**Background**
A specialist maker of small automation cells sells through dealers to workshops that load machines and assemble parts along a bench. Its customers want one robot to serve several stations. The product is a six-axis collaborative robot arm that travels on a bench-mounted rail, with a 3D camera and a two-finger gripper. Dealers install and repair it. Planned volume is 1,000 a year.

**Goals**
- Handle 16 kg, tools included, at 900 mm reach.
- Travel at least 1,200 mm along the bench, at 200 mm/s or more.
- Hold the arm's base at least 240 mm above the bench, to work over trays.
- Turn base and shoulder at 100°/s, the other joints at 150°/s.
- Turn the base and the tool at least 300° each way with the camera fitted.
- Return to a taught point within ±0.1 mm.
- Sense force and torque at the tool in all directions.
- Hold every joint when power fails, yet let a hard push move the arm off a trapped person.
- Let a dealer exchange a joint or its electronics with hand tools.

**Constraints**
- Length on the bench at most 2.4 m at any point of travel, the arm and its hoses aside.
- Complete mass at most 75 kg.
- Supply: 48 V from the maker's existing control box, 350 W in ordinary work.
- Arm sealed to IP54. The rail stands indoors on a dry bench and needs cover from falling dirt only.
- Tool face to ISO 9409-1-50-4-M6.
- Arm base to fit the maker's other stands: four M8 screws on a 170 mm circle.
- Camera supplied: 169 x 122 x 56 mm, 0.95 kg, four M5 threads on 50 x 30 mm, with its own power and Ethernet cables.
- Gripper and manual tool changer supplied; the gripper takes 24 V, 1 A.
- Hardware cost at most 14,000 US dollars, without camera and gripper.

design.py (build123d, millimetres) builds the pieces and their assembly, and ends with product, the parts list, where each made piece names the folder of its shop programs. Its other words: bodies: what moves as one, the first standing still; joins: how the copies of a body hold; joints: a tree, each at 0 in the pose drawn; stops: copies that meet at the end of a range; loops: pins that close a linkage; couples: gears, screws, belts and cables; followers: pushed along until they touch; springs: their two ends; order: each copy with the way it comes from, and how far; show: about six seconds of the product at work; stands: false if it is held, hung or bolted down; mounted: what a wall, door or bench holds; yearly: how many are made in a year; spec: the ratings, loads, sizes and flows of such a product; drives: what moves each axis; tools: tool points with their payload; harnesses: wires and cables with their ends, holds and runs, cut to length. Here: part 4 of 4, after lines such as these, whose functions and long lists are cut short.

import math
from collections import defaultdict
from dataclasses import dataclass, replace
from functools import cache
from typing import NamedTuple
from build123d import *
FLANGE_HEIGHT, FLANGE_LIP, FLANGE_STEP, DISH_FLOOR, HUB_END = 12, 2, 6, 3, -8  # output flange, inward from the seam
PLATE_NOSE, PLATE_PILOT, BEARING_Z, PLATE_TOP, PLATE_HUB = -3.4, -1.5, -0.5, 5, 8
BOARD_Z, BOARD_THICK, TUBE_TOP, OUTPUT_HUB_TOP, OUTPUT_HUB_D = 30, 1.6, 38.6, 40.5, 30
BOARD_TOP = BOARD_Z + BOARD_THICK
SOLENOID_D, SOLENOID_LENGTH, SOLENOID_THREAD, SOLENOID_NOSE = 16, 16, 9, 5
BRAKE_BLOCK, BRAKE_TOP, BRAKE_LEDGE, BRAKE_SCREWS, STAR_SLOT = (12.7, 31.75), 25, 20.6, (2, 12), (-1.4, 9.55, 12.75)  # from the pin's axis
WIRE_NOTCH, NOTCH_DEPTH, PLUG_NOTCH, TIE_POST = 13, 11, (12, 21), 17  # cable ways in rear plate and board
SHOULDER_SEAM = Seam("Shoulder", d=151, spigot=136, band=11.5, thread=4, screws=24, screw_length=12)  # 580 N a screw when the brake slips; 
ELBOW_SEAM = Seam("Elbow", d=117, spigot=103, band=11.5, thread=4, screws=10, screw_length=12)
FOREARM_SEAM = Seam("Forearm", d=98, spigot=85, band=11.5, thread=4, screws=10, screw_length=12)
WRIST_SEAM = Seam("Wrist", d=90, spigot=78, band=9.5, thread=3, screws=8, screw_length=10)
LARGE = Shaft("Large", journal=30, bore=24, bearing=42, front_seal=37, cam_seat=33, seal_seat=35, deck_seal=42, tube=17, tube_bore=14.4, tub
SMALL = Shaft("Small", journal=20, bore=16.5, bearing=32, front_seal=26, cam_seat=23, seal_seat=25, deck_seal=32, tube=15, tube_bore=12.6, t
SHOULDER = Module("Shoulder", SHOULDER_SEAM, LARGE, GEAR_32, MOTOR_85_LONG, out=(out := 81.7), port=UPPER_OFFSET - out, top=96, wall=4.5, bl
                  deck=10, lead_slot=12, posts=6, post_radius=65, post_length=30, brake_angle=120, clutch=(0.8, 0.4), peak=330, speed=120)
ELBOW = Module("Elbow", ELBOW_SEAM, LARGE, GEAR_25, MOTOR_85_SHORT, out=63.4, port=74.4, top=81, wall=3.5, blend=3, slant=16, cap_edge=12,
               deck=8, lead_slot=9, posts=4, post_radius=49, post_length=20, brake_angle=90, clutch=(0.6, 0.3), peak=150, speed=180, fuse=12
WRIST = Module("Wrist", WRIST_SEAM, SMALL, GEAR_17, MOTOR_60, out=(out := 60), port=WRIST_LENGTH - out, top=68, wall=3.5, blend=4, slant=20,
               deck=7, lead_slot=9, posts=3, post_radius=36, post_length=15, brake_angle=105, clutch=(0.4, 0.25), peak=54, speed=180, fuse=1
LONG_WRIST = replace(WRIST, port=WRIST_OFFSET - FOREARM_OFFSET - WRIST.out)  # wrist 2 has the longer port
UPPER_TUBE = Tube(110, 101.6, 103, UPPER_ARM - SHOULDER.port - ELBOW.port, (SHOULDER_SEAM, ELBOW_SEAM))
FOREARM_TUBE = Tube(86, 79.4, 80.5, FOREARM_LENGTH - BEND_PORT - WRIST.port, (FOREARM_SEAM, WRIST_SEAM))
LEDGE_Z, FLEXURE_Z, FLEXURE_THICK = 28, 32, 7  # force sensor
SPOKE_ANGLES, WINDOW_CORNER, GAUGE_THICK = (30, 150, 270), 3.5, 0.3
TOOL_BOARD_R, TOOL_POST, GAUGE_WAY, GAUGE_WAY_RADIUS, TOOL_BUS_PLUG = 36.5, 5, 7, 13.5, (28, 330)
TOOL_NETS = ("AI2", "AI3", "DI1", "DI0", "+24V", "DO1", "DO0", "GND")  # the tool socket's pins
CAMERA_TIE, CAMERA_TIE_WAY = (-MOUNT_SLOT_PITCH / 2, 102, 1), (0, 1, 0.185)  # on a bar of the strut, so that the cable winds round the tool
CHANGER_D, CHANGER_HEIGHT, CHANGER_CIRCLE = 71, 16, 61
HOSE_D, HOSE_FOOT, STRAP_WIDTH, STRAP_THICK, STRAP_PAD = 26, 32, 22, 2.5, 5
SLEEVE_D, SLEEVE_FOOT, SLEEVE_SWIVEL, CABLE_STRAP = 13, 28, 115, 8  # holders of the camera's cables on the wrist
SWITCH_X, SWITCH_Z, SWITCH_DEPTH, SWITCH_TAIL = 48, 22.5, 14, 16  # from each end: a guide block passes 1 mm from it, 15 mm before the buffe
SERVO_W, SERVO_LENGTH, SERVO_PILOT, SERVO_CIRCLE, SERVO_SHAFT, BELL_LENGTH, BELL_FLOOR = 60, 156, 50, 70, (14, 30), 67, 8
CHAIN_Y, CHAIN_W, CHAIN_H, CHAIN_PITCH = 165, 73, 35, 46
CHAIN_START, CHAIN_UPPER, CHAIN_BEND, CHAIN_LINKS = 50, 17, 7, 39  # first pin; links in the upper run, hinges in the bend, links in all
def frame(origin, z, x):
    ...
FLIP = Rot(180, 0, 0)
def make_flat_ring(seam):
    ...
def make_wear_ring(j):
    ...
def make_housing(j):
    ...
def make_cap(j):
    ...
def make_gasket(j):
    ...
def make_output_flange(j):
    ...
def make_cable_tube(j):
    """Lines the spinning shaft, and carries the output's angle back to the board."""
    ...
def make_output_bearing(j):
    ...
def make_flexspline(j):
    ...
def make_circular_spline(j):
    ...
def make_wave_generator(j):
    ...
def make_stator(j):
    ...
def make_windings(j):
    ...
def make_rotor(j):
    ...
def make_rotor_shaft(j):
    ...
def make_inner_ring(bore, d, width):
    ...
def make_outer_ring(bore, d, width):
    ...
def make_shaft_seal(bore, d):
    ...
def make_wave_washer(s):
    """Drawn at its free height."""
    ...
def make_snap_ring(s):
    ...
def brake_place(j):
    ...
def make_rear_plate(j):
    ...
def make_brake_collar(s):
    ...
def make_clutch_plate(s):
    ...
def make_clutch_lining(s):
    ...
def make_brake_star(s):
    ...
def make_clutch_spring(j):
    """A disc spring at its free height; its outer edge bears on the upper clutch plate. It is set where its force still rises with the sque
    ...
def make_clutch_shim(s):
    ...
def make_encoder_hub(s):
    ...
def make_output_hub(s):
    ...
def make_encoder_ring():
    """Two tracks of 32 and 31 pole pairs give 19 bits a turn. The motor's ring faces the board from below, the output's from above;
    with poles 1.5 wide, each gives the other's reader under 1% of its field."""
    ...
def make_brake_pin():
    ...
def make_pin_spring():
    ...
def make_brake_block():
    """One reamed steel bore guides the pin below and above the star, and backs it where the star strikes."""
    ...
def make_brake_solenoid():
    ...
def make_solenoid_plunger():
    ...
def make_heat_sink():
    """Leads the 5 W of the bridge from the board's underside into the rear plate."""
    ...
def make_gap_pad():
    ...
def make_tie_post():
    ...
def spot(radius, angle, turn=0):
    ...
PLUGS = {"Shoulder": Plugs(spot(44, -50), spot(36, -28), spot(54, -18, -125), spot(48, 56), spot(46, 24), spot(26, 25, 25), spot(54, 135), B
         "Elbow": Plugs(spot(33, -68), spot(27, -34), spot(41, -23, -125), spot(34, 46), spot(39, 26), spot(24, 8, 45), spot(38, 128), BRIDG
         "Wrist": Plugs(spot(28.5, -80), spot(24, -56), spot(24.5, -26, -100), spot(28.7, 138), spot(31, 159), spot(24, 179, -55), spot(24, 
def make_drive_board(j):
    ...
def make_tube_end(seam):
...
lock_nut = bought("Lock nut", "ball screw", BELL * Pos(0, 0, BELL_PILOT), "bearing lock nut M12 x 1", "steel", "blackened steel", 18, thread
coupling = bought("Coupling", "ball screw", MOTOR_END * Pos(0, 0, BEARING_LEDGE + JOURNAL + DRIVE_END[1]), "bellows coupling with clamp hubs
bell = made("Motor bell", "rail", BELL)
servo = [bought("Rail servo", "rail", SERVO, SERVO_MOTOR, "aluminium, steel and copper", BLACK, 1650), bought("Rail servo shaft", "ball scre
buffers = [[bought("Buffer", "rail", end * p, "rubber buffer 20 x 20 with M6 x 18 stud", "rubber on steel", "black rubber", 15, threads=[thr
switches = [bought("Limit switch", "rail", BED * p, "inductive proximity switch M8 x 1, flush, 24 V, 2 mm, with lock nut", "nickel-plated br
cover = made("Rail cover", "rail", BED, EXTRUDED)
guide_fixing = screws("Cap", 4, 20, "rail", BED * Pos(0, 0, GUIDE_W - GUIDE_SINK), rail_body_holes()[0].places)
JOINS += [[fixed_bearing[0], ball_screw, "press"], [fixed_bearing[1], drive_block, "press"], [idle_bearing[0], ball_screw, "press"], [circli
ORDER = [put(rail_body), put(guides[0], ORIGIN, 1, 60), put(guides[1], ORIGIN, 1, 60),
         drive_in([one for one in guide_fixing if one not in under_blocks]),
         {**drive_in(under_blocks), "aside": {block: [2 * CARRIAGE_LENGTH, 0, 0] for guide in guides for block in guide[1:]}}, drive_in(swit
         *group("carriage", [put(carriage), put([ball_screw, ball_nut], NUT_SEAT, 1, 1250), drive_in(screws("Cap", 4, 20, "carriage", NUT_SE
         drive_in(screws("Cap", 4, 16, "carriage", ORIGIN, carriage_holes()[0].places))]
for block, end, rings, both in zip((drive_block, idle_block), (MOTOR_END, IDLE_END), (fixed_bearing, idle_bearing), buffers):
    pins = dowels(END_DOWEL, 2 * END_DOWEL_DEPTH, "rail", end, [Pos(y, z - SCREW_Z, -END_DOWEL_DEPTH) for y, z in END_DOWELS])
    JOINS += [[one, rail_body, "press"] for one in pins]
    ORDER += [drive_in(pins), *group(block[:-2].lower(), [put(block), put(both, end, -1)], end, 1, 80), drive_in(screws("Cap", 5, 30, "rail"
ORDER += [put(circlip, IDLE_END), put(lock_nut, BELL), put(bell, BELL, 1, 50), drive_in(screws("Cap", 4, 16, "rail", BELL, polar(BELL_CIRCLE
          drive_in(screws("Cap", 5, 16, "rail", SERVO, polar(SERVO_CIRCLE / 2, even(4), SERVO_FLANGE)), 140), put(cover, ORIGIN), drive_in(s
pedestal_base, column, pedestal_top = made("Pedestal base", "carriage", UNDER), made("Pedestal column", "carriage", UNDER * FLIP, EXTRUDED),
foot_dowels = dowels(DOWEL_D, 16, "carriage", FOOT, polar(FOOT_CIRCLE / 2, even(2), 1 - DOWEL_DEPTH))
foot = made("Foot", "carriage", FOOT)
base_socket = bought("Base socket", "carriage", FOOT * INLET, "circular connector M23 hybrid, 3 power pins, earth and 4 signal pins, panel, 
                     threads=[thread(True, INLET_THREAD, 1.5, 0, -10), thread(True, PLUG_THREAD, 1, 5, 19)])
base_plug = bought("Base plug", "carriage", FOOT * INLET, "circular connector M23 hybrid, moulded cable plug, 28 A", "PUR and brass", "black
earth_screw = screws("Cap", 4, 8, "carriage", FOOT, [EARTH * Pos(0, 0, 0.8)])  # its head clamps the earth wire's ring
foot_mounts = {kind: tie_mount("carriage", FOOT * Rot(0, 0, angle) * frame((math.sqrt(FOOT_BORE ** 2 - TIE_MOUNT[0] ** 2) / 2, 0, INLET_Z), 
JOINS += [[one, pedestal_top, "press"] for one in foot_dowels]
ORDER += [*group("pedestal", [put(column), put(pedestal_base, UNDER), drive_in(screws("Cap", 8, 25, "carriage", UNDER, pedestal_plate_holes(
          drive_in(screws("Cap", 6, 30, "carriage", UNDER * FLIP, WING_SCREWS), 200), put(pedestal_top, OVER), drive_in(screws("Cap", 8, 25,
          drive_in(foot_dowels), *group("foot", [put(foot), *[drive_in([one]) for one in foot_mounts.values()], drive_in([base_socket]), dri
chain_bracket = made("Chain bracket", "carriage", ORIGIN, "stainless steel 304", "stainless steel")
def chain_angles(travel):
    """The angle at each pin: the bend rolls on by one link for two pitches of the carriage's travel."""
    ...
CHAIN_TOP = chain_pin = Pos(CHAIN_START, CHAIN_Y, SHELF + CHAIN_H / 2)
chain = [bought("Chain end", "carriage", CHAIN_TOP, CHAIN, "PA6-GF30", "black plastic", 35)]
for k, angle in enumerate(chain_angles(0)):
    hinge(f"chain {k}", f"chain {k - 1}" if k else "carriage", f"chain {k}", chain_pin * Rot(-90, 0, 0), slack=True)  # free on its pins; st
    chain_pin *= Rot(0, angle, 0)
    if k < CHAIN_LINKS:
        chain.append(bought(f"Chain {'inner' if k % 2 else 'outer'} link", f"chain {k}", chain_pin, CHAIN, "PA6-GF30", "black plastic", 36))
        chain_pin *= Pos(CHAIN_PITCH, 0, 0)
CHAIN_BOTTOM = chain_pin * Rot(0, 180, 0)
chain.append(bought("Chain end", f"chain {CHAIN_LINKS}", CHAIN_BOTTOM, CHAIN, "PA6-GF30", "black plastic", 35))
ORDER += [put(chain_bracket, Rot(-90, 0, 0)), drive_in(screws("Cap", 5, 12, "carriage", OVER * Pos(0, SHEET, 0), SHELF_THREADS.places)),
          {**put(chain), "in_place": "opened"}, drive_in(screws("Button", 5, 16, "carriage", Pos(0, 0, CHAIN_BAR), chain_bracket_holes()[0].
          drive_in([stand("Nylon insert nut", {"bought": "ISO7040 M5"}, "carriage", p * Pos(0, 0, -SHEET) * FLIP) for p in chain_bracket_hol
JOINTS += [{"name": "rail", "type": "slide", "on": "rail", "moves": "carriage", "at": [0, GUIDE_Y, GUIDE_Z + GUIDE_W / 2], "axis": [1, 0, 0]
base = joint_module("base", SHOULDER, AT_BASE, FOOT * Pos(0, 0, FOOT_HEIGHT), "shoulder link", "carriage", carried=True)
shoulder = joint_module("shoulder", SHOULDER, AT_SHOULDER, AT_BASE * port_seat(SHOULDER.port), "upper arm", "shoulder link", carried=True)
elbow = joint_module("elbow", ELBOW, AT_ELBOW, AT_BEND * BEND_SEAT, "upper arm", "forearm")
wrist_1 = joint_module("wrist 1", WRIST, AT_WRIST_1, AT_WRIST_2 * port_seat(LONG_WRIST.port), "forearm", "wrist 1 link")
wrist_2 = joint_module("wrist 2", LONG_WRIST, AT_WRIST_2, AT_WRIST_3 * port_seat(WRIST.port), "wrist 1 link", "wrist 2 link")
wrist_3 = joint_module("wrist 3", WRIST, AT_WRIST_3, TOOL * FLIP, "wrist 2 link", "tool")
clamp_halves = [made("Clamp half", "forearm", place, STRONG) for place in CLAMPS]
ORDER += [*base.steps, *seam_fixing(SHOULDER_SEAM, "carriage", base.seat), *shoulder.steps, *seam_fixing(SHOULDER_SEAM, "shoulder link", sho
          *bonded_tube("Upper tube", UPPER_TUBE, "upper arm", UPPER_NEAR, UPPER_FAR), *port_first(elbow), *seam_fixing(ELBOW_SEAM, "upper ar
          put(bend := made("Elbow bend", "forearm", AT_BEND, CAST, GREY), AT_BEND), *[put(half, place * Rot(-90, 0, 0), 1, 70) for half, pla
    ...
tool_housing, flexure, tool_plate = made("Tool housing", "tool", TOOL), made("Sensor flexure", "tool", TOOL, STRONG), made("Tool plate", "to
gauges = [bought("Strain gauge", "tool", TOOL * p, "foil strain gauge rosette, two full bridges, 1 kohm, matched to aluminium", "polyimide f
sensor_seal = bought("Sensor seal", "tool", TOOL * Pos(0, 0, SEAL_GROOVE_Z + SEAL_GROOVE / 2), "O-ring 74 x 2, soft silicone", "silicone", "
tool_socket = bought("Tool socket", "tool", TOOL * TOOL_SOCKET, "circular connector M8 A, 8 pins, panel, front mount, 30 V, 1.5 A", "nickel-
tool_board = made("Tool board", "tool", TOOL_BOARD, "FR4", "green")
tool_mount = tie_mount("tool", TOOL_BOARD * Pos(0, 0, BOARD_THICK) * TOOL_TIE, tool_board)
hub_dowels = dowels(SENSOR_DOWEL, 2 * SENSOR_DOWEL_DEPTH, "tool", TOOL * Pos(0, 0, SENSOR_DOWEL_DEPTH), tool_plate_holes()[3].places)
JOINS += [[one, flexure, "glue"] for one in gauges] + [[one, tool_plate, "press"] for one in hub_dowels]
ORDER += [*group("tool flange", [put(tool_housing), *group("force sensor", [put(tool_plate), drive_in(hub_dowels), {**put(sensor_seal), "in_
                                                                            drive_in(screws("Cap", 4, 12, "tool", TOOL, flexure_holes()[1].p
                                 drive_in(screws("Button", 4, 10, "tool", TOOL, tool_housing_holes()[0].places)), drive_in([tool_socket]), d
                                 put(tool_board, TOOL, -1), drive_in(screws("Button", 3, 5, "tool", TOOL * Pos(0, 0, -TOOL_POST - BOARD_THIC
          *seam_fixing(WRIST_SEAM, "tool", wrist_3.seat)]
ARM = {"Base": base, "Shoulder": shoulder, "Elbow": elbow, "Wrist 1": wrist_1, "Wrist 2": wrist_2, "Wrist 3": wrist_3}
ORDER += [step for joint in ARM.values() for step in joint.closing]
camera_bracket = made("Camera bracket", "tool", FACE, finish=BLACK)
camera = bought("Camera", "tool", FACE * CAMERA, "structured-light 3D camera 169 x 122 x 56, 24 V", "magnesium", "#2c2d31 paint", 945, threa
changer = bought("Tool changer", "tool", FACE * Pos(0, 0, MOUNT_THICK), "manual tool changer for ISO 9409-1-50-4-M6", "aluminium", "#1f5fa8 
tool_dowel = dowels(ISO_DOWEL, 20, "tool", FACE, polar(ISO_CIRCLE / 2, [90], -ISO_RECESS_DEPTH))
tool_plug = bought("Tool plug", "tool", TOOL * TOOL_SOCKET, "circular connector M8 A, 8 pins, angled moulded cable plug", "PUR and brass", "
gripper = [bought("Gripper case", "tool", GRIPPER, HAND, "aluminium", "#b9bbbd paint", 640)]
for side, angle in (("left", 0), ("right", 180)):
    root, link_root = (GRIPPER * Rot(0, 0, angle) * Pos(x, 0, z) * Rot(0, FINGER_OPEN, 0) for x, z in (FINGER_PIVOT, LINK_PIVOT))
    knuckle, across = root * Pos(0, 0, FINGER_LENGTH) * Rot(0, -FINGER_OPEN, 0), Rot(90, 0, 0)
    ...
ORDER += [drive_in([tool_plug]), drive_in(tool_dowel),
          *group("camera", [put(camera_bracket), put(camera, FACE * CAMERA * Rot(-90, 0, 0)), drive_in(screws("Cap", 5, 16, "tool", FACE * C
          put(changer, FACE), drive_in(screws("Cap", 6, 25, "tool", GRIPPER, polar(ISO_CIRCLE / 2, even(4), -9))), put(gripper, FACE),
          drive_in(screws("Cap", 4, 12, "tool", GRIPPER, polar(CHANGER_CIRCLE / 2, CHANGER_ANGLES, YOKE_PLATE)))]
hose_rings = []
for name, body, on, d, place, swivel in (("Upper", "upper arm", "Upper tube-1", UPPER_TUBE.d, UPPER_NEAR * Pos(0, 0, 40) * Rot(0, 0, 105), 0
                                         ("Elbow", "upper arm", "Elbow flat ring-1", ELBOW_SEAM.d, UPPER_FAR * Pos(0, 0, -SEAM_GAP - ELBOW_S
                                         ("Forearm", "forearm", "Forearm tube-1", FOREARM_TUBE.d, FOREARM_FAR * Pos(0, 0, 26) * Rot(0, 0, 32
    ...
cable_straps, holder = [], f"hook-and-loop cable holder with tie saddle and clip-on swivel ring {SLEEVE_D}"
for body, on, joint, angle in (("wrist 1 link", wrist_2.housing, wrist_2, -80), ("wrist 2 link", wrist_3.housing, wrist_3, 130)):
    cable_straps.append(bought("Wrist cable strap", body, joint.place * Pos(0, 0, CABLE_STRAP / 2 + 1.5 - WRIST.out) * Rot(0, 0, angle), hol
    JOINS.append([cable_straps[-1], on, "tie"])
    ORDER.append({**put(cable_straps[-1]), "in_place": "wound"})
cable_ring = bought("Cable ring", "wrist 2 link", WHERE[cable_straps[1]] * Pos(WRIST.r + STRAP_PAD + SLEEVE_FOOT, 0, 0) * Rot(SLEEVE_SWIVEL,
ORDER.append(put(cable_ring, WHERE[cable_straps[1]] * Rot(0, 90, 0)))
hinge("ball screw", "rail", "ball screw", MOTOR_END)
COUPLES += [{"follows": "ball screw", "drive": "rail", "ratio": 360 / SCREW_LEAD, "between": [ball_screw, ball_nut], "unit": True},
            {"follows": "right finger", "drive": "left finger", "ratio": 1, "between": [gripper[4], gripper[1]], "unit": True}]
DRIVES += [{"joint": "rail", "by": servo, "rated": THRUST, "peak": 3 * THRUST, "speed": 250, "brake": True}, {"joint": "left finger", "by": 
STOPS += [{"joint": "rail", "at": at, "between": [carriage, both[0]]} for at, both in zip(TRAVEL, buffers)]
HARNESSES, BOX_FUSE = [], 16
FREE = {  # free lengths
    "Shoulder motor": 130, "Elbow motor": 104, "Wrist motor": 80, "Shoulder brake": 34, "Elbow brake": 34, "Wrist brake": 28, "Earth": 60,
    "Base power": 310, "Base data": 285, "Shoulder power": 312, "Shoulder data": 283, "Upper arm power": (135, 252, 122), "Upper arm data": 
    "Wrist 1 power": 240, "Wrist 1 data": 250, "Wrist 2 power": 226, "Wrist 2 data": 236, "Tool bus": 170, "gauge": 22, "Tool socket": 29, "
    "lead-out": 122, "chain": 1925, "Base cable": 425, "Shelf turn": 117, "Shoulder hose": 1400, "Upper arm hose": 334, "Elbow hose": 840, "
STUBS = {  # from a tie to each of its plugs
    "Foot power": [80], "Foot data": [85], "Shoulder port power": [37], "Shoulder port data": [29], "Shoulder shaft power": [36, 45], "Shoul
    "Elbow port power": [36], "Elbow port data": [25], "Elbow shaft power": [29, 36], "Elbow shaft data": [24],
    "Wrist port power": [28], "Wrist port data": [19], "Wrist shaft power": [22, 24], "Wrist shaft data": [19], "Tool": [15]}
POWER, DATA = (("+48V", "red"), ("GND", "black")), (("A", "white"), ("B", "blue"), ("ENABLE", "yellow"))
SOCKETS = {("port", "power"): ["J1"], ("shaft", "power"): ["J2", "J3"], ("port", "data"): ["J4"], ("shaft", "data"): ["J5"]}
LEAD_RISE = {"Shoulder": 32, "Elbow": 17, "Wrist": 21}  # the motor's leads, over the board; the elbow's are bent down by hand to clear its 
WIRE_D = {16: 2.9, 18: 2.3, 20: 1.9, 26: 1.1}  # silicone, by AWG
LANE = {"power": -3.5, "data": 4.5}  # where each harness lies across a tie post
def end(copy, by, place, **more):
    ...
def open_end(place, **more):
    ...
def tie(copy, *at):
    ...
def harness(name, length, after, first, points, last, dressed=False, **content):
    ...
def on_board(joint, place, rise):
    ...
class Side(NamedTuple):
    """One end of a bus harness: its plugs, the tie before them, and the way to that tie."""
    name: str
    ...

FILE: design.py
def board_side(joint, exit, kind, lift):
    """By the shaft, up the cable tube; or by the port, over the rear plate and up the board's notch. The plugs pass both ways ready made."""
    j = joint.size
    if exit == "shaft":
        lane = Pos(0, (-0.5 if joint is shoulder else 0.5) * LANE[kind])  # the two harnesses do not cross
        points = [point(joint.place * lane, 0, 0, HUB_END - j.out), point(joint.place * lane), on_board(joint, lane, OUTPUT_HUB_TOP - BOARD_TOP)]
    else:
        lane = Pos(j.plate_r - PLUG_NOTCH[0] / 2, LANE[kind])
        points = [point(joint.place * lane, 12, 0, j.plate_z), on_board(joint, lane, -10), on_board(joint, lane, 6)]
    return Side(f"{j.name} {exit} {kind}", [{"board": joint.board, "ref": ref} for ref in SOCKETS[exit, kind]], tie(getattr(joint, f"{exit}_tie"), 0, LANE[kind], TIE_POST + lift), points)


def bus(name, after, near, far, wires, between=(), tube=None):
    """Tied at both sides of its joint, so that the twist stays off the crimps."""
    sides = {"a": near, "b": far}
    HARNESSES.append({"name": name, "after": near.before or far.before or after, "wires": wires,
                      "ends": {f"{key}{k}": {**plug, "after": side.before or after} for key, side in sides.items() for k, plug in enumerate(side.plugs)},
                      "holds": {f"{key} tie": {**side.tie, "after": side.before or after} for key, side in sides.items()},
                      "runs": [*[[f"{key}{k}", length, f"{key} tie"] for key, side in sides.items() for k, length in enumerate(STUBS[side.name])],
                               ["a tie", FREE[name], *near.points[::-1], *between, *far.points, "b tie"]]})
    if tube:  # tied into the tube before that is fitted
        mounts = MOUNTS[tube, name.split()[-1]]
        HARNESSES[-1]["after"] = mounts[1]
        HARNESSES[-1]["holds"] |= {hold: tie(mount, 0, 0, TIE_MOUNT[2] + (3.5 if "power" in name else 1.3)) for hold, mount in zip(("near", "far"), mounts)}
        HARNESSES[-1]["runs"][-1:] = [["a tie", FREE[name][0], *near.points[::-1], *between, "near"], ["far", FREE[name][2], *far.points, "b tie"], ["near", FREE[name][1], "far"]]
    if "power" not in name:
        HARNESSES[-1]["runs"] = [{"via": run, "cover": "twisted"} for run in HARNESSES[-1]["runs"]]
    elif tube:
        HARNESSES[-1]["runs"][-1] = {"via": HARNESSES[-1]["runs"][-1], "cover": "braid"}


def link(name, after, near, far, gauge, amps, **more):
    """The power harness and the data harness from one joint to the next; near and far are (joint, exit)."""
    sides = lambda kind, lift: [board_side(*side, kind, lift) if side else foot_side(kind, lift) for side in (near, far)]
    ends = sides("power", 1.2 * WIRE_D[gauge])
    pin = lambda letter, side, pole, twin: f"{letter}{twin}.{pole + 1}" if len(side.plugs) > 1 else f"{letter}0.{2 * pole + twin + 1}"
    fused = near and near[0].size.fuse
    bus(f"{name} power", after, *ends, [["ONWARD>" * bool(fused and not pole) + net, pin("a", ends[0], pole, twin), pin("b", ends[1], pole, twin), f"AWG{gauge} {colour} silicone", amps / 2]
                                        for pole, (net, colour) in enumerate(POWER) for twin in (0, 1)], **more)
    bus(f"{name} data", after, *sides("data", 1.2 * WIRE_D[26]), [[net, f"a0.{k}", f"b0.{k}", f"AWG26 {colour} silicone", 0.1] for k, (net, colour) in enumerate(DATA, 1)], **more)


def foot_side(kind, lift):
    leads = end(base_socket, "lead", FOOT * INLET * Pos(0, -LANE[kind] / 2, -10) * FLIP, pitch=3.2)
    return Side(f"Foot {kind}", [leads], tie(foot_mounts[kind], 0, 0, TIE_MOUNT[2] + lift), [], earth_screw[0])


for name, joint in ARM.items():
    j, m, plugs, board_step = joint.size, joint.size.motor, PLUGS[joint.size.name], f"@{name.lower()} board"
    twin = 2 if j.shaft is LARGE else 1  # leads and contacts for each phase
    slot, notch = Rot(0, 0, j.lead_angle), spot(j.plate_r - NOTCH_DEPTH / 2, j.lead_angle)
    harness(f"{name} motor", FREE[f"{j.name} motor"], joint.windings, end(joint.windings, "lead", joint.place * slot * frame((m.d / 2 - m.rim, 0, j.stack_top + m.overhang - 1.5), X, Y), pitch=2.7),
            [point(joint.place * notch, 0, 0, j.plate_z + PLATE_TOP), on_board(joint, notch, 12), on_board(joint, Pos((notch.position + plugs.motor.position) / 2), LEAD_RISE[j.name])],
            {"board": joint.board, "ref": "J6", "after": board_step}, dressed=j is ELBOW,
            wires=[[net, f"a.{k + 1}", f"b.{twin * k + n + 1}", f"AWG{18 if twin > 1 else 20} {colour} silicone", m.amps / twin] for k, (net, colour) in enumerate(zip("UVW", ("red", "yellow", "black"))) for n in range(twin)])
    top = brake_place(j) * Pos(0, 0, j.plate_z + BRAKE_TOP + SOLENOID_LENGTH)
    harness(f"{name} brake", FREE[f"{j.name} brake"], board_step, end(joint.solenoid, "lead", joint.place * top, pitch=2), [on_board(joint, Pos((brake_place(j).position + plugs.brake.position) / 2), 17)],
            {"board": joint.board, "ref": "J7"}, wires=[["+12V", "a.1", "b.1", "AWG26 orange silicone", 0.25], ["COIL", "a.2", "b.2", "AWG26 grey silicone", 0.25]])

harness("Earth", FREE["Earth"], earth_screw[0], end(base_socket, "lead", FOOT * INLET * Pos(0, 6.5, -10) * FLIP), [point(FOOT, -52, 0, 22)], end(earth_screw[0], "ring M4", FOOT * EARTH * frame((0, 0, 0), X, Z)),
        wires=[["PE", "a.1", "b.1", "1.5 mm2 green-yellow"]])
link("Base", "@base", None, (base, "shaft"), 16, BOX_FUSE)
link("Shoulder", "@shoulder", (base, "port"), (shoulder, "shaft"), 16, BOX_FUSE)
link("Upper arm", "@elbow", (shoulder, "port"), (elbow, "port"), 16, BOX_FUSE, tube=UPPER_TUBE)
link("Forearm", "@wrist 1", (elbow, "shaft"), (wrist_1, "port"), 18, ELBOW.fuse, between=[point(AT_BEND, 12, 0, -14)], tube=FOREARM_TUBE)
link("Wrist 1", "@wrist 2", (wrist_1, "shaft"), (wrist_2, "port"), 20, WRIST.fuse)
link("Wrist 2", "@wrist 3", (wrist_2, "shaft"), (wrist_3, "port"), 20, WRIST.fuse)
bus("Tool bus", "@tool flange", board_side(wrist_3, "shaft", "data", 1.4), Side("Tool", [{"board": tool_board, "ref": "J1"}], tie(tool_mount, 0, 0, TIE_MOUNT[2] + 1.4), [], tool_mount),
    [[net, f"a0.{a}", f"b0.{b}", f"AWG26 {colour} silicone", amps] for b, (net, a, colour, amps) in enumerate((("TOOL>+48V", 5, "red", 1.5), ("GND", 4, "black", 1.5), ("A", 1, "white", 0.1), ("B", 2, "blue", 0.1)), 1)])

for k, (gauge, angle) in enumerate(zip(gauges, SPOKE_ANGLES)):
    spoke = TOOL * Rot(0, 0, angle)
    harness(f"Gauge {k + 1}", FREE["gauge"], tool_board, end(gauge, "solder", spoke * frame((21, 0, FLEXURE_Z - GAUGE_THICK), (-1, 0, -0.5), Y), pitch=1.1, after=gauge), [point(spoke, GAUGE_WAY_RADIUS - 1.5, 0, LEDGE_Z - TOOL_POST + 1)],
            {"board": tool_board, "ref": f"J{k + 3}"}, wires=[[net, f"a.{n}", f"b.{n}", f"AWG32 {colour} PTFE", 0.01] for n, (net, colour) in enumerate(zip(gauge_nets(k), ("red", "green", "white", "yellow", "blue", "black")), 1)])
harness("Tool socket", FREE["Tool socket"], tool_board, end(tool_socket, "lead", TOOL * TOOL_SOCKET * Pos(0, 1, -5) * FLIP, pitch=0.9), [point(TOOL, 0, 24, 15)], {"board": tool_board, "ref": "J2", "fitted_in_place": True},
        wires=[[net, f"a.{n}", f"b.{n}", f"AWG28 {colour} PTFE", 1 if net in ("+24V", "GND") else 0.5] for n, (net, colour) in enumerate(zip(TOOL_NETS, ("white", "brown", "green", "yellow", "grey", "pink", "blue", "red")), 1)])
harness("Gripper", FREE["Gripper"], gripper[0], end(tool_socket, "M8 8", TOOL * TOOL_SOCKET * frame((TOOL_PLUG[0], 0, TOOL_PLUG[1]), X, Y), drawn=tool_plug), [point(FACE, 68, 42, -10)],
        end(changer, "lead", GRIPPER * Rot(0, 0, 25) * frame((CHANGER_D / 2, 0, -CHANGER_HEIGHT / 2), X, Y)), cables=[{"kind": "8x0.14 cable", "d": 4.6, "from": "a", "to": "b", "amps": 1}])

for z, (name, kind, d, amps) in zip(SERVO_SOCKETS, (("Servo power", "4x1.5 cable red", 7.5, 10), ("Servo brake", "2x0.5 cable", 5, 0.3), ("Servo encoder", "6x0.14 screened cable", 5.5, 0.2))):
    outlet = SERVO * frame((-11, SERVO_W / 2 + 6, z), -X, Z)
    x = outlet.position.X
    harness(name, FREE["servo"], servo[0], end(servo[0], "lead", outlet), [[x, 85, 45]], open_end(frame((x, 190, 6), -Y, X)), cables=[{"kind": kind, "d": d, "from": "a", "to": "b", "amps": amps}])
for name, switch in zip(("Near limit", "Far limit"), switches):
    tail = WHERE[switch] * Pos(0, 0, SWITCH_TAIL)
    harness(name, FREE["limit"], servo[0], end(switch, "lead", tail), [point(tail, 12, 0, 18)], open_end(Pos(0, 0, 3 - SWITCH_Z) * tail * frame((90, 0, 22), -X, Y)), cables=[{"kind": "3x0.14 cable", "d": 3, "from": "a", "to": "b", "amps": 0.02}])


def through_chain(y, d):
    """Ties on both bridges of the energy chain, the end toward the control box, and the runs between them."""
    lane = CHAIN_BRIDGE * Pos(0, y, d / 2 + 0.1)
    holds = {name: {"tie": copy, "at": point(place * lane), "along": [1, 0, 0]} for name, copy, place in (("fixed", chain[-1], CHAIN_BOTTOM), ("moving", chain[0], CHAIN_TOP))}
    return open_end(CHAIN_BOTTOM * lane * frame((-120, 0, -6), X, Y), body=f"chain {CHAIN_LINKS}"), holds, [["a", FREE["lead-out"], "fixed"], {"via": ["fixed", FREE["chain"], "moving"], "chain": True}]


box_end, ties, runs = through_chain(-2 * CHAIN_COMB, 10.5)
HARNESSES.append({"name": "Base cable", "ends": {"a": box_end, "b": end(base_socket, "M23 8", FOOT * INLET * Pos(0, 0, BASE_PLUG), drawn=base_plug)}, "holds": ties,
                  "runs": [*runs, ["moving", FREE["Base cable"], [-160, 150, 220], [-245, 75, 265], "b"]],
                  "cables": [{"kind": "hybrid robot cable, three power cores, a stop core and a screened twisted pair", "d": 10.5, "from": "a", "to": "b",
                              "cores": [[net, str(k), str(k), f"{colour} {2.5 if k < 4 else 0.25} mm2", BOX_FUSE if k < 3 else 0.02] for k, (net, colour) in enumerate((*POWER, ("PE", "green-yellow"), *DATA), 1)]}]})
# The camera's hose follows the shoulder as far as the rail lets that go. Its spare loops hang behind the arm
# Its two cables go on in a sleeve that is held on each wrist link, so that a short loop crosses each joint
WRIST_HOLDS = ("forearm", "wrist 1", "wrist 2", "bracket")
WRIST_LOOPS = ([[-420, 220, 715], [-510, 260, 700], [-555, 160, 670], [-530, 50, 640]],
               [[-505, -110, 595], [-440, -140, 550], [-410, -50, 560], [-480, 0, 590], [-570, 10, 585]],
               [point(AT_WRIST_3 * Rot(0, 0, angle), r, 0, z) for r, angle, z in ((130, 165, -50), (200, 175, -30), (210, 130, -40), (120, 140, -85), (70, 230, -100))])
box_end, ties, runs = through_chain(CHAIN_COMB, 12)
HARNESSES.append({"name": "Camera", "ends": {"a": box_end, **{name: end(camera, f"M12 {pins}", FACE * CAMERA * socket * Pos(0, 0, 4), exit=way(FACE * CAMERA, -0.8, -0.6, 0)) for (name, socket), pins in zip(CAMERA_SOCKETS.items(), (5, 8))}},
                  "holds": {**ties, "shelf": {"tie": chain_bracket, "at": point(HOSE_TIE, 0, 0, HOSE_D / 2), "along": way(HOSE_TIE, 1, 0, 0)},
                            "wrist 1": {"tie": cable_straps[0], "at": point(WHERE[cable_straps[0]], WRIST.r + STRAP_PAD + SLEEVE_D / 2, 0, 0), "along": way(WHERE[cable_straps[0]], *Y)},
                            "bracket": {"tie": camera_bracket, "at": point(FACE, *CAMERA_TIE), "along": way(FACE, *CAMERA_TIE_WAY)},
                            **{name: {"by": copy, "at": point(WHERE[copy]), "along": way(WHERE[copy])} for name, copy in zip(("upper", "elbow", "forearm", "wrist 2"), [*hose_rings, cable_ring])}},
                  "runs": [*runs, ["moving", FREE["Shelf turn"], "shelf"],
                           {"via": ["shelf", FREE["Shoulder hose"], [70, 340, 220], [105, 520, 245], [190, 555, 335], [215, 300, 385], [140, 20, 420], [95, -90, 490], "upper"], "cover": "conduit 19"},
                           {"via": ["upper", FREE["Upper arm hose"], "elbow"], "cover": "conduit 19"},
                           {"via": ["elbow", FREE["Elbow hose"], [-110, 0, 830], [-95, 50, 710], [-115, 70, 600], [-194, 70, 569], [-267, 70, 600], "forearm"], "cover": "conduit 19"},
                           *[{"via": [a, length, *points, b], "cover": "braid"} for a, b, length, points in zip(WRIST_HOLDS, WRIST_HOLDS[1:], FREE["Wrist loops"], WRIST_LOOPS)],
                           *[["bracket", FREE[f"Camera {name}"], *[point(FACE, *p) for p in ((-55, 142, -3), (-110, 150, -40))], name] for name in CAMERA_SOCKETS]],
                  "cables": [{"kind": "4x0.5 robot cable", "d": 5.7, "from": "a", "to": "power", "amps": 2}, {"kind": "Cat6 robot cable", "d": 6.2, "from": "a", "to": "data"}]})

def move(seconds, rail, *axes):
    links = {f"chain {k}": round(now - drawn, 3) for k, (now, drawn) in enumerate(zip(chain_angles(rail), chain_angles(0)))}
    return {"move": {"rail": rail, **dict(zip(("base", "shoulder", "elbow", "wrist 1", "wrist 2", "wrist 3", "left finger"), axes)), **links}, "seconds": seconds}


STRIDE = 2 * CHAIN_PITCH


def placed(name, piece):
    return [place * piece for place in PLACES[name]]


if __name__ == "__main__":
    assembly = Compound(children=[
        *placed("Rail body", make_rail_body()),  # Rail body
        *placed("Guide rail", make_guide_rail()),  # Guide rail
        *placed("Guide block", make_guide_block()),  # Guide block
        *placed("Carriage", make_carriage()),  # Carriage
        *placed("Ball screw", make_ball_screw()),  # Ball screw
        *placed("Ball nut", make_ball_nut()),  # Ball nut
        *placed("Drive end block", make_drive_end_block()),  # Drive end block
        *placed("Idle end block", make_idle_end_block()),  # Idle end block
        *placed("Bearing inner ring 12x32x15.9", make_inner_ring(12, 32, 15.9)),  # Bearing inner ring 12x32x15.9
        *placed("Bearing outer ring 12x32x15.9", make_outer_ring(12, 32, 15.9)),  # Bearing outer ring 12x32x15.9
        *placed("Bearing inner ring 10x26x8", make_inner_ring(10, 26, 8)),  # Bearing inner ring 10x26x8
        *placed("Bearing outer ring 10x26x8", make_outer_ring(10, 26, 8)),  # Bearing outer ring 10x26x8
        *placed("Idle circlip", make_idle_circlip()),  # Idle circlip
        *placed("Lock nut", make_lock_nut()),  # Lock nut
        *placed("Coupling", make_coupling()),  # Coupling
        *placed("Motor bell", make_motor_bell()),  # Motor bell
        *placed("Rail servo", make_rail_servo()),  # Rail servo
        *placed("Rail servo shaft", make_rail_servo_shaft()),  # Rail servo shaft
        *placed("Buffer", make_buffer()),  # Buffer
        *placed("Limit switch", make_limit_switch()),  # Limit switch
        *placed("Rail cover", make_rail_cover()),  # Rail cover
        *placed("Cap screw M4x20", make_cap_screw(4, 20)),  # Cap screw M4x20
        *placed("Cap screw M4x16", make_cap_screw(4, 16)),  # Cap screw M4x16
        *placed("Cap screw M5x30", make_cap_screw(5, 30)),  # Cap screw M5x30
        *placed("Cap screw M5x16", make_cap_screw(5, 16)),  # Cap screw M5x16
        *placed("Button screw M4x10", make_button_screw(4, 10)),  # Button screw M4x10
        *placed("Pedestal base", make_pedestal_base()),  # Pedestal base
        *placed("Pedestal column", make_pedestal_column()),  # Pedestal column
        *placed("Pedestal top", make_pedestal_top()),  # Pedestal top
        *placed("Dowel 8x16", make_dowel(8, 16)),  # Dowel 8x16
        *placed("Dowel 5x16", make_dowel(5, 16)),  # Dowel 5x16
        *placed("Dowel 4x10", make_dowel(4, 10)),  # Dowel 4x10
        *placed("Dowel 3x8", make_dowel(3, 8)),  # Dowel 3x8
        *placed("Foot", make_foot()),  # Foot
        *placed("Base socket", make_base_socket()),  # Base socket
        *placed("Base plug", make_base_plug()),  # Base plug
        *placed("Cap screw M4x8", make_cap_screw(4, 8)),  # Cap screw M4x8
        *placed("Cap screw M8x25", make_cap_screw(8, 25)),  # Cap screw M8x25
        *placed("Cap screw M6x30", make_cap_screw(6, 30)),  # Cap screw M6x30
        *placed("Chain bracket", make_chain_bracket()),  # Chain bracket
        *placed("Chain end", make_chain_end()),  # Chain end
        *placed("Chain outer link", make_chain_outer_link()),  # Chain outer link
        *placed("Chain inner link", make_chain_inner_link()),  # Chain inner link
        *placed("Cap screw M5x12", make_cap_screw(5, 12)),  # Cap screw M5x12
        *placed("Button screw M5x16", make_button_screw(5, 16)),  # Button screw M5x16
        *placed("Nylon insert nut", make_nylon_insert_nut()),  # Nylon insert nut
        *placed("Shoulder housing", make_housing(SHOULDER)),  # Shoulder housing
        *placed("Shaft seal 35x42", make_shaft_seal(35, 42)),  # Shaft seal 35x42
        *placed("Shoulder stator", make_stator(SHOULDER)),  # Shoulder stator
        *placed("Shoulder windings", make_windings(SHOULDER)),  # Shoulder windings
        *placed("Shoulder rotor shaft", make_rotor_shaft(SHOULDER)),  # Shoulder rotor shaft
        *placed("Shoulder rotor", make_rotor(SHOULDER)),  # Shoulder rotor
        *placed("Bearing inner ring 30x42x7", make_inner_ring(30, 42, 7)),  # Bearing inner ring 30x42x7
        *placed("Bearing outer ring 30x42x7", make_outer_ring(30, 42, 7)),  # Bearing outer ring 30x42x7
        *placed("Large wave washer", make_wave_washer(LARGE)),  # Large wave washer
        *placed("Shoulder rear plate", make_rear_plate(SHOULDER)),  # Shoulder rear plate
        *placed("Cap screw M3x12", make_cap_screw(3, 12)),  # Cap screw M3x12
        *placed("Shoulder output bearing", make_output_bearing(SHOULDER)),  # Shoulder output bearing
        *placed("Shoulder flexspline", make_flexspline(SHOULDER)),  # Shoulder flexspline
        *placed("Shoulder circular spline", make_circular_spline(SHOULDER)),  # Shoulder circular spline
        *placed("Shoulder wave generator", make_wave_generator(SHOULDER)),  # Shoulder wave generator
        *placed("Cap screw M5x35", make_cap_screw(5, 35)),  # Cap screw M5x35
        *placed("Shoulder output flange", make_output_flange(SHOULDER)),  # Shoulder output flange
        *placed("Shaft seal 30x37", make_shaft_seal(30, 37)),  # Shaft seal 30x37
        *placed("Shoulder cable tube", make_cable_tube(SHOULDER)),  # Shoulder cable tube
        *placed("Pin spring", make_pin_spring()),  # Pin spring
        *placed("Brake pin", make_brake_pin()),  # Brake pin
        *placed("Large brake collar", make_brake_collar(LARGE)),  # Large brake collar
        *placed("Large clutch plate", make_clutch_plate(LARGE)),  # Large clutch plate
        *placed("Large clutch lining", make_clutch_lining(LARGE)),  # Large clutch lining
        *placed("Large snap ring", make_snap_ring(LARGE)),  # Large snap ring
        *placed("Large brake star", make_brake_star(LARGE)),  # Large brake star
        *placed("Shoulder clutch spring", make_clutch_spring(SHOULDER)),  # Shoulder clutch spring
        *placed("Large clutch shim", make_clutch_shim(LARGE)),  # Large clutch shim
        *placed("Large encoder hub", make_encoder_hub(LARGE)),  # Large encoder hub
        *placed("Set screw M3x6", make_set_screw(3, 6)),  # Set screw M3x6
        *placed("Bearing inner ring 17x23x4", make_inner_ring(17, 23, 4)),  # Bearing inner ring 17x23x4
        *placed("Bearing outer ring 17x23x4", make_outer_ring(17, 23, 4)),  # Bearing outer ring 17x23x4
        *placed("Large output hub", make_output_hub(LARGE)),  # Large output hub
        *placed("Encoder ring", make_encoder_ring()),  # Encoder ring
        *placed("Brake block", make_brake_block()),  # Brake block
        *placed("Heat sink", make_heat_sink()),  # Heat sink
        *placed("Gap pad", make_gap_pad()),  # Gap pad
        *placed("Tie post", make_tie_post()),  # Tie post
        *placed("Brake solenoid", make_brake_solenoid()),  # Brake solenoid
        *placed("Solenoid plunger", make_solenoid_plunger()),  # Solenoid plunger
        *placed("Cap screw M3x16", make_cap_screw(3, 16)),  # Cap screw M3x16
        *placed("Standoff M3x25", make_standoff(3, 25)),  # Standoff M3x25
        *placed("Shoulder drive board", make_drive_board(SHOULDER)),  # Shoulder drive board
        *placed("Standoff M3x30", make_standoff(3, 30)),  # Standoff M3x30
        *placed("Shoulder gasket", make_gasket(SHOULDER)),  # Shoulder gasket
        *placed("Shoulder cap", make_cap(SHOULDER)),  # Shoulder cap
        *placed("Button screw M3x8", make_button_screw(3, 8)),  # Button screw M3x8
        *placed("Shoulder wear ring", make_wear_ring(SHOULDER)),  # Shoulder wear ring
        *placed("Elbow housing", make_housing(ELBOW)),  # Elbow housing
        *placed("Elbow stator", make_stator(ELBOW)),  # Elbow stator
        *placed("Elbow windings", make_windings(ELBOW)),  # Elbow windings
        *placed("Elbow rotor shaft", make_rotor_shaft(ELBOW)),  # Elbow rotor shaft
        *placed("Elbow rotor", make_rotor(ELBOW)),  # Elbow rotor
        *placed("Elbow rear plate", make_rear_plate(ELBOW)),  # Elbow rear plate
        *placed("Elbow output bearing", make_output_bearing(ELBOW)),  # Elbow output bearing
        *placed("Elbow flexspline", make_flexspline(ELBOW)),  # Elbow flexspline
        *placed("Elbow circular spline", make_circular_spline(ELBOW)),  # Elbow circular spline
        *placed("Elbow wave generator", make_wave_generator(ELBOW)),  # Elbow wave generator
        *placed("Cap screw M4x30", make_cap_screw(4, 30)),  # Cap screw M4x30
        *placed("Elbow output flange", make_output_flange(ELBOW)),  # Elbow output flange
        *placed("Elbow cable tube", make_cable_tube(ELBOW)),  # Elbow cable tube
        *placed("Elbow clutch spring", make_clutch_spring(ELBOW)),  # Elbow clutch spring
        *placed("Elbow drive board", make_drive_board(ELBOW)),  # Elbow drive board
        *placed("Standoff M3x20", make_standoff(3, 20)),  # Standoff M3x20
        *placed("Elbow gasket", make_gasket(ELBOW)),  # Elbow gasket
        *placed("Elbow cap", make_cap(ELBOW)),  # Elbow cap
        *placed("Elbow wear ring", make_wear_ring(ELBOW)),  # Elbow wear ring
        *placed("Wrist housing", make_housing(WRIST)),  # Wrist housing
        *placed("Shaft seal 25x32", make_shaft_seal(25, 32)),  # Shaft seal 25x32
        *placed("Wrist stator", make_stator(WRIST)),  # Wrist stator
        *placed("Wrist windings", make_windings(WRIST)),  # Wrist windings
        *placed("Wrist rotor shaft", make_rotor_shaft(WRIST)),  # Wrist rotor shaft
        *placed("Wrist rotor", make_rotor(WRIST)),  # Wrist rotor
        *placed("Bearing inner ring 20x32x7", make_inner_ring(20, 32, 7)),  # Bearing inner ring 20x32x7
        *placed("Bearing outer ring 20x32x7", make_outer_ring(20, 32, 7)),  # Bearing outer ring 20x32x7
        *placed("Small wave washer", make_wave_washer(SMALL)),  # Small wave washer
        *placed("Wrist rear plate", make_rear_plate(WRIST)),  # Wrist rear plate
        *placed("Wrist output bearing", make_output_bearing(WRIST)),  # Wrist output bearing
        *placed("Wrist flexspline", make_flexspline(WRIST)),  # Wrist flexspline
        *placed("Wrist circular spline", make_circular_spline(WRIST)),  # Wrist circular spline
        *placed("Wrist wave generator", make_wave_generator(WRIST)),  # Wrist wave generator
        *placed("Cap screw M3x25", make_cap_screw(3, 25)),  # Cap screw M3x25
        *placed("Wrist output flange", make_output_flange(WRIST)),  # Wrist output flange
        *placed("Shaft seal 20x26", make_shaft_seal(20, 26)),  # Shaft seal 20x26
        *placed("Wrist cable tube", make_cable_tube(WRIST)),  # Wrist cable tube
        *placed("Small brake collar", make_brake_collar(SMALL)),  # Small brake collar
        *placed("Small clutch plate", make_clutch_plate(SMALL)),  # Small clutch plate
        *placed("Small clutch lining", make_clutch_lining(SMALL)),  # Small clutch lining
        *placed("Small snap ring", make_snap_ring(SMALL)),  # Small snap ring
        *placed("Small brake star", make_brake_star(SMALL)),  # Small brake star
        *placed("Wrist clutch spring", make_clutch_spring(WRIST)),  # Wrist clutch spring
        *placed("Small clutch shim", make_clutch_shim(SMALL)),  # Small clutch shim
        *placed("Small encoder hub", make_encoder_hub(SMALL)),  # Small encoder hub
        *placed("Bearing inner ring 15x21x4", make_inner_ring(15, 21, 4)),  # Bearing inner ring 15x21x4
        *placed("Bearing outer ring 15x21x4", make_outer_ring(15, 21, 4)),  # Bearing outer ring 15x21x4
        *placed("Small output hub", make_output_hub(SMALL)),  # Small output hub
        *placed("Wrist drive board", make_drive_board(WRIST)),  # Wrist drive board
        *placed("Standoff M3x15", make_standoff(3, 15)),  # Standoff M3x15
        *placed("Wrist gasket", make_gasket(WRIST)),  # Wrist gasket
        *placed("Wrist cap", make_cap(WRIST)),  # Wrist cap
        *placed("Wrist wear ring", make_wear_ring(WRIST)),  # Wrist wear ring
        *placed("Long wrist housing", make_housing(LONG_WRIST)),  # Long wrist housing
        *placed("Clamp half", make_clamp_half()),  # Clamp half
        *placed("Countersunk screw M4x12", make_countersunk_screw(4, 12)),  # Countersunk screw M4x12
        *placed("Shoulder flat ring", make_flat_ring(SHOULDER_SEAM)),  # Shoulder flat ring
        *placed("Upper tube", make_tube(UPPER_TUBE)),  # Upper tube
        *placed("Shoulder tube end", make_tube_end(SHOULDER_SEAM)),  # Shoulder tube end
        *placed("Elbow tube end", make_tube_end(ELBOW_SEAM)),  # Elbow tube end
        *placed("Tie mount", make_tie_mount()),  # Tie mount
        *placed("Elbow flat ring", make_flat_ring(ELBOW_SEAM)),  # Elbow flat ring
        *placed("Elbow bend", make_elbow_bend()),  # Elbow bend
        *placed("Clamp band", make_clamp_band()),  # Clamp band
        *placed("Forearm tube", make_tube(FOREARM_TUBE)),  # Forearm tube
        *placed("Forearm tube end", make_tube_end(FOREARM_SEAM)),  # Forearm tube end
        *placed("Wrist tube end", make_tube_end(WRIST_SEAM)),  # Wrist tube end
        *placed("Forearm flat ring", make_flat_ring(FOREARM_SEAM)),  # Forearm flat ring
        *placed("Countersunk screw M3x10", make_countersunk_screw(3, 10)),  # Countersunk screw M3x10
        *placed("Wrist flat ring", make_flat_ring(WRIST_SEAM)),  # Wrist flat ring
        *placed("Tool housing", make_tool_housing()),  # Tool housing
        *placed("Sensor flexure", make_sensor_flexure()),  # Sensor flexure
        *placed("Tool plate", make_tool_plate()),  # Tool plate
        *placed("Strain gauge", make_strain_gauge()),  # Strain gauge
        *placed("Sensor seal", make_sensor_seal()),  # Sensor seal
        *placed("Tool socket", make_tool_socket()),  # Tool socket
        *placed("Tool board", make_tool_board()),  # Tool board
        *placed("Cap screw M4x12", make_cap_screw(4, 12)),  # Cap screw M4x12
        *placed("Standoff M3x5", make_standoff(3, 5)),  # Standoff M3x5
        *placed("Button screw M3x5", make_button_screw(3, 5)),  # Button screw M3x5
        *placed("Camera bracket", make_camera_bracket()),  # Camera bracket
        *placed("Camera", make_camera()),  # Camera
        *placed("Tool changer", make_tool_changer()),  # Tool changer
        *placed("Dowel 6x20", make_dowel(6, 20)),  # Dowel 6x20
        *placed("Tool plug", make_tool_plug()),  # Tool plug
        *placed("Gripper case", make_gripper_case()),  # Gripper case
        *placed("Gripper finger", make_gripper_finger()),  # Gripper finger
        *placed("Gripper link", make_gripper_link()),  # Gripper link
        *placed("Gripper tip", make_gripper_tip()),  # Gripper tip
        *placed("Cap screw M6x25", make_cap_screw(6, 25)),  # Cap screw M6x25
        *placed("Upper hose strap", make_upper_hose_strap()),  # Upper hose strap
        *placed("Hose ring", make_hose_ring()),  # Hose ring
        *placed("Elbow hose strap", make_elbow_hose_strap()),  # Elbow hose strap
        *placed("Forearm hose strap", make_forearm_hose_strap()),  # Forearm hose strap
        *placed("Wrist cable strap", make_wrist_cable_strap()),  # Wrist cable strap
        *placed("Cable ring", make_cable_ring()),  # Cable ring
    ])

product = {
    "name": "Six-axis collaborative robot arm on a rail",
    "yearly": 1000,
    "pieces": PIECES,
    "bodies": dict(BODIES),
    "joins": JOINS,
    "joints": JOINTS,
    "stops": STOPS,
    "followers": FOLLOWERS,
    "springs": SPRINGS,
    "loops": LOOPS,
    "couples": COUPLES,
    "drives": DRIVES,
    "tools": [{"on": tool_plate, "at": point(FACE), "payload_kg": 16}],
    "harnesses": HARNESSES,
    "order": ORDER,
    "show": [
        move(1.0, -STRIDE, 25, 12, -4, -20, -37, 35, 0), move(0.7, -STRIDE, 25, 32, -8, -36, -37, 35, 0), move(0.7, -STRIDE, 25, 32, -8, -36, -37, 35, 45),
        *[{**move(0.45, k * STRIDE, 45 + 20 * k, lift, -12, -lift, -37, 45 + 10 * k, 45), "steady": True} for k, lift in enumerate((12, 0, 12, 32))],
        move(0.7, 3 * STRIDE, 105, 32, -12, -32, -37, 75, 0),
        *[{**move(0.5, k * STRIDE, 35 * k, 4 * k, -4 * k, -8 * k, -12 * k, 25 * k, 0), "steady": True} for k in (2, 1, 0)]],
    "stands": False,
    "mounted": [rail_body, chain[-1]],
    # IP54 holds for the arm; the rail is open at its sides
    "spec": {"grams": 33100 + 24000 + 5000 + 2200, "volts": 48, "watts": 350, "ip": 54, "mates": [[tool_plate, "PCD 50"], [foot, "PCD 170"]]},
}
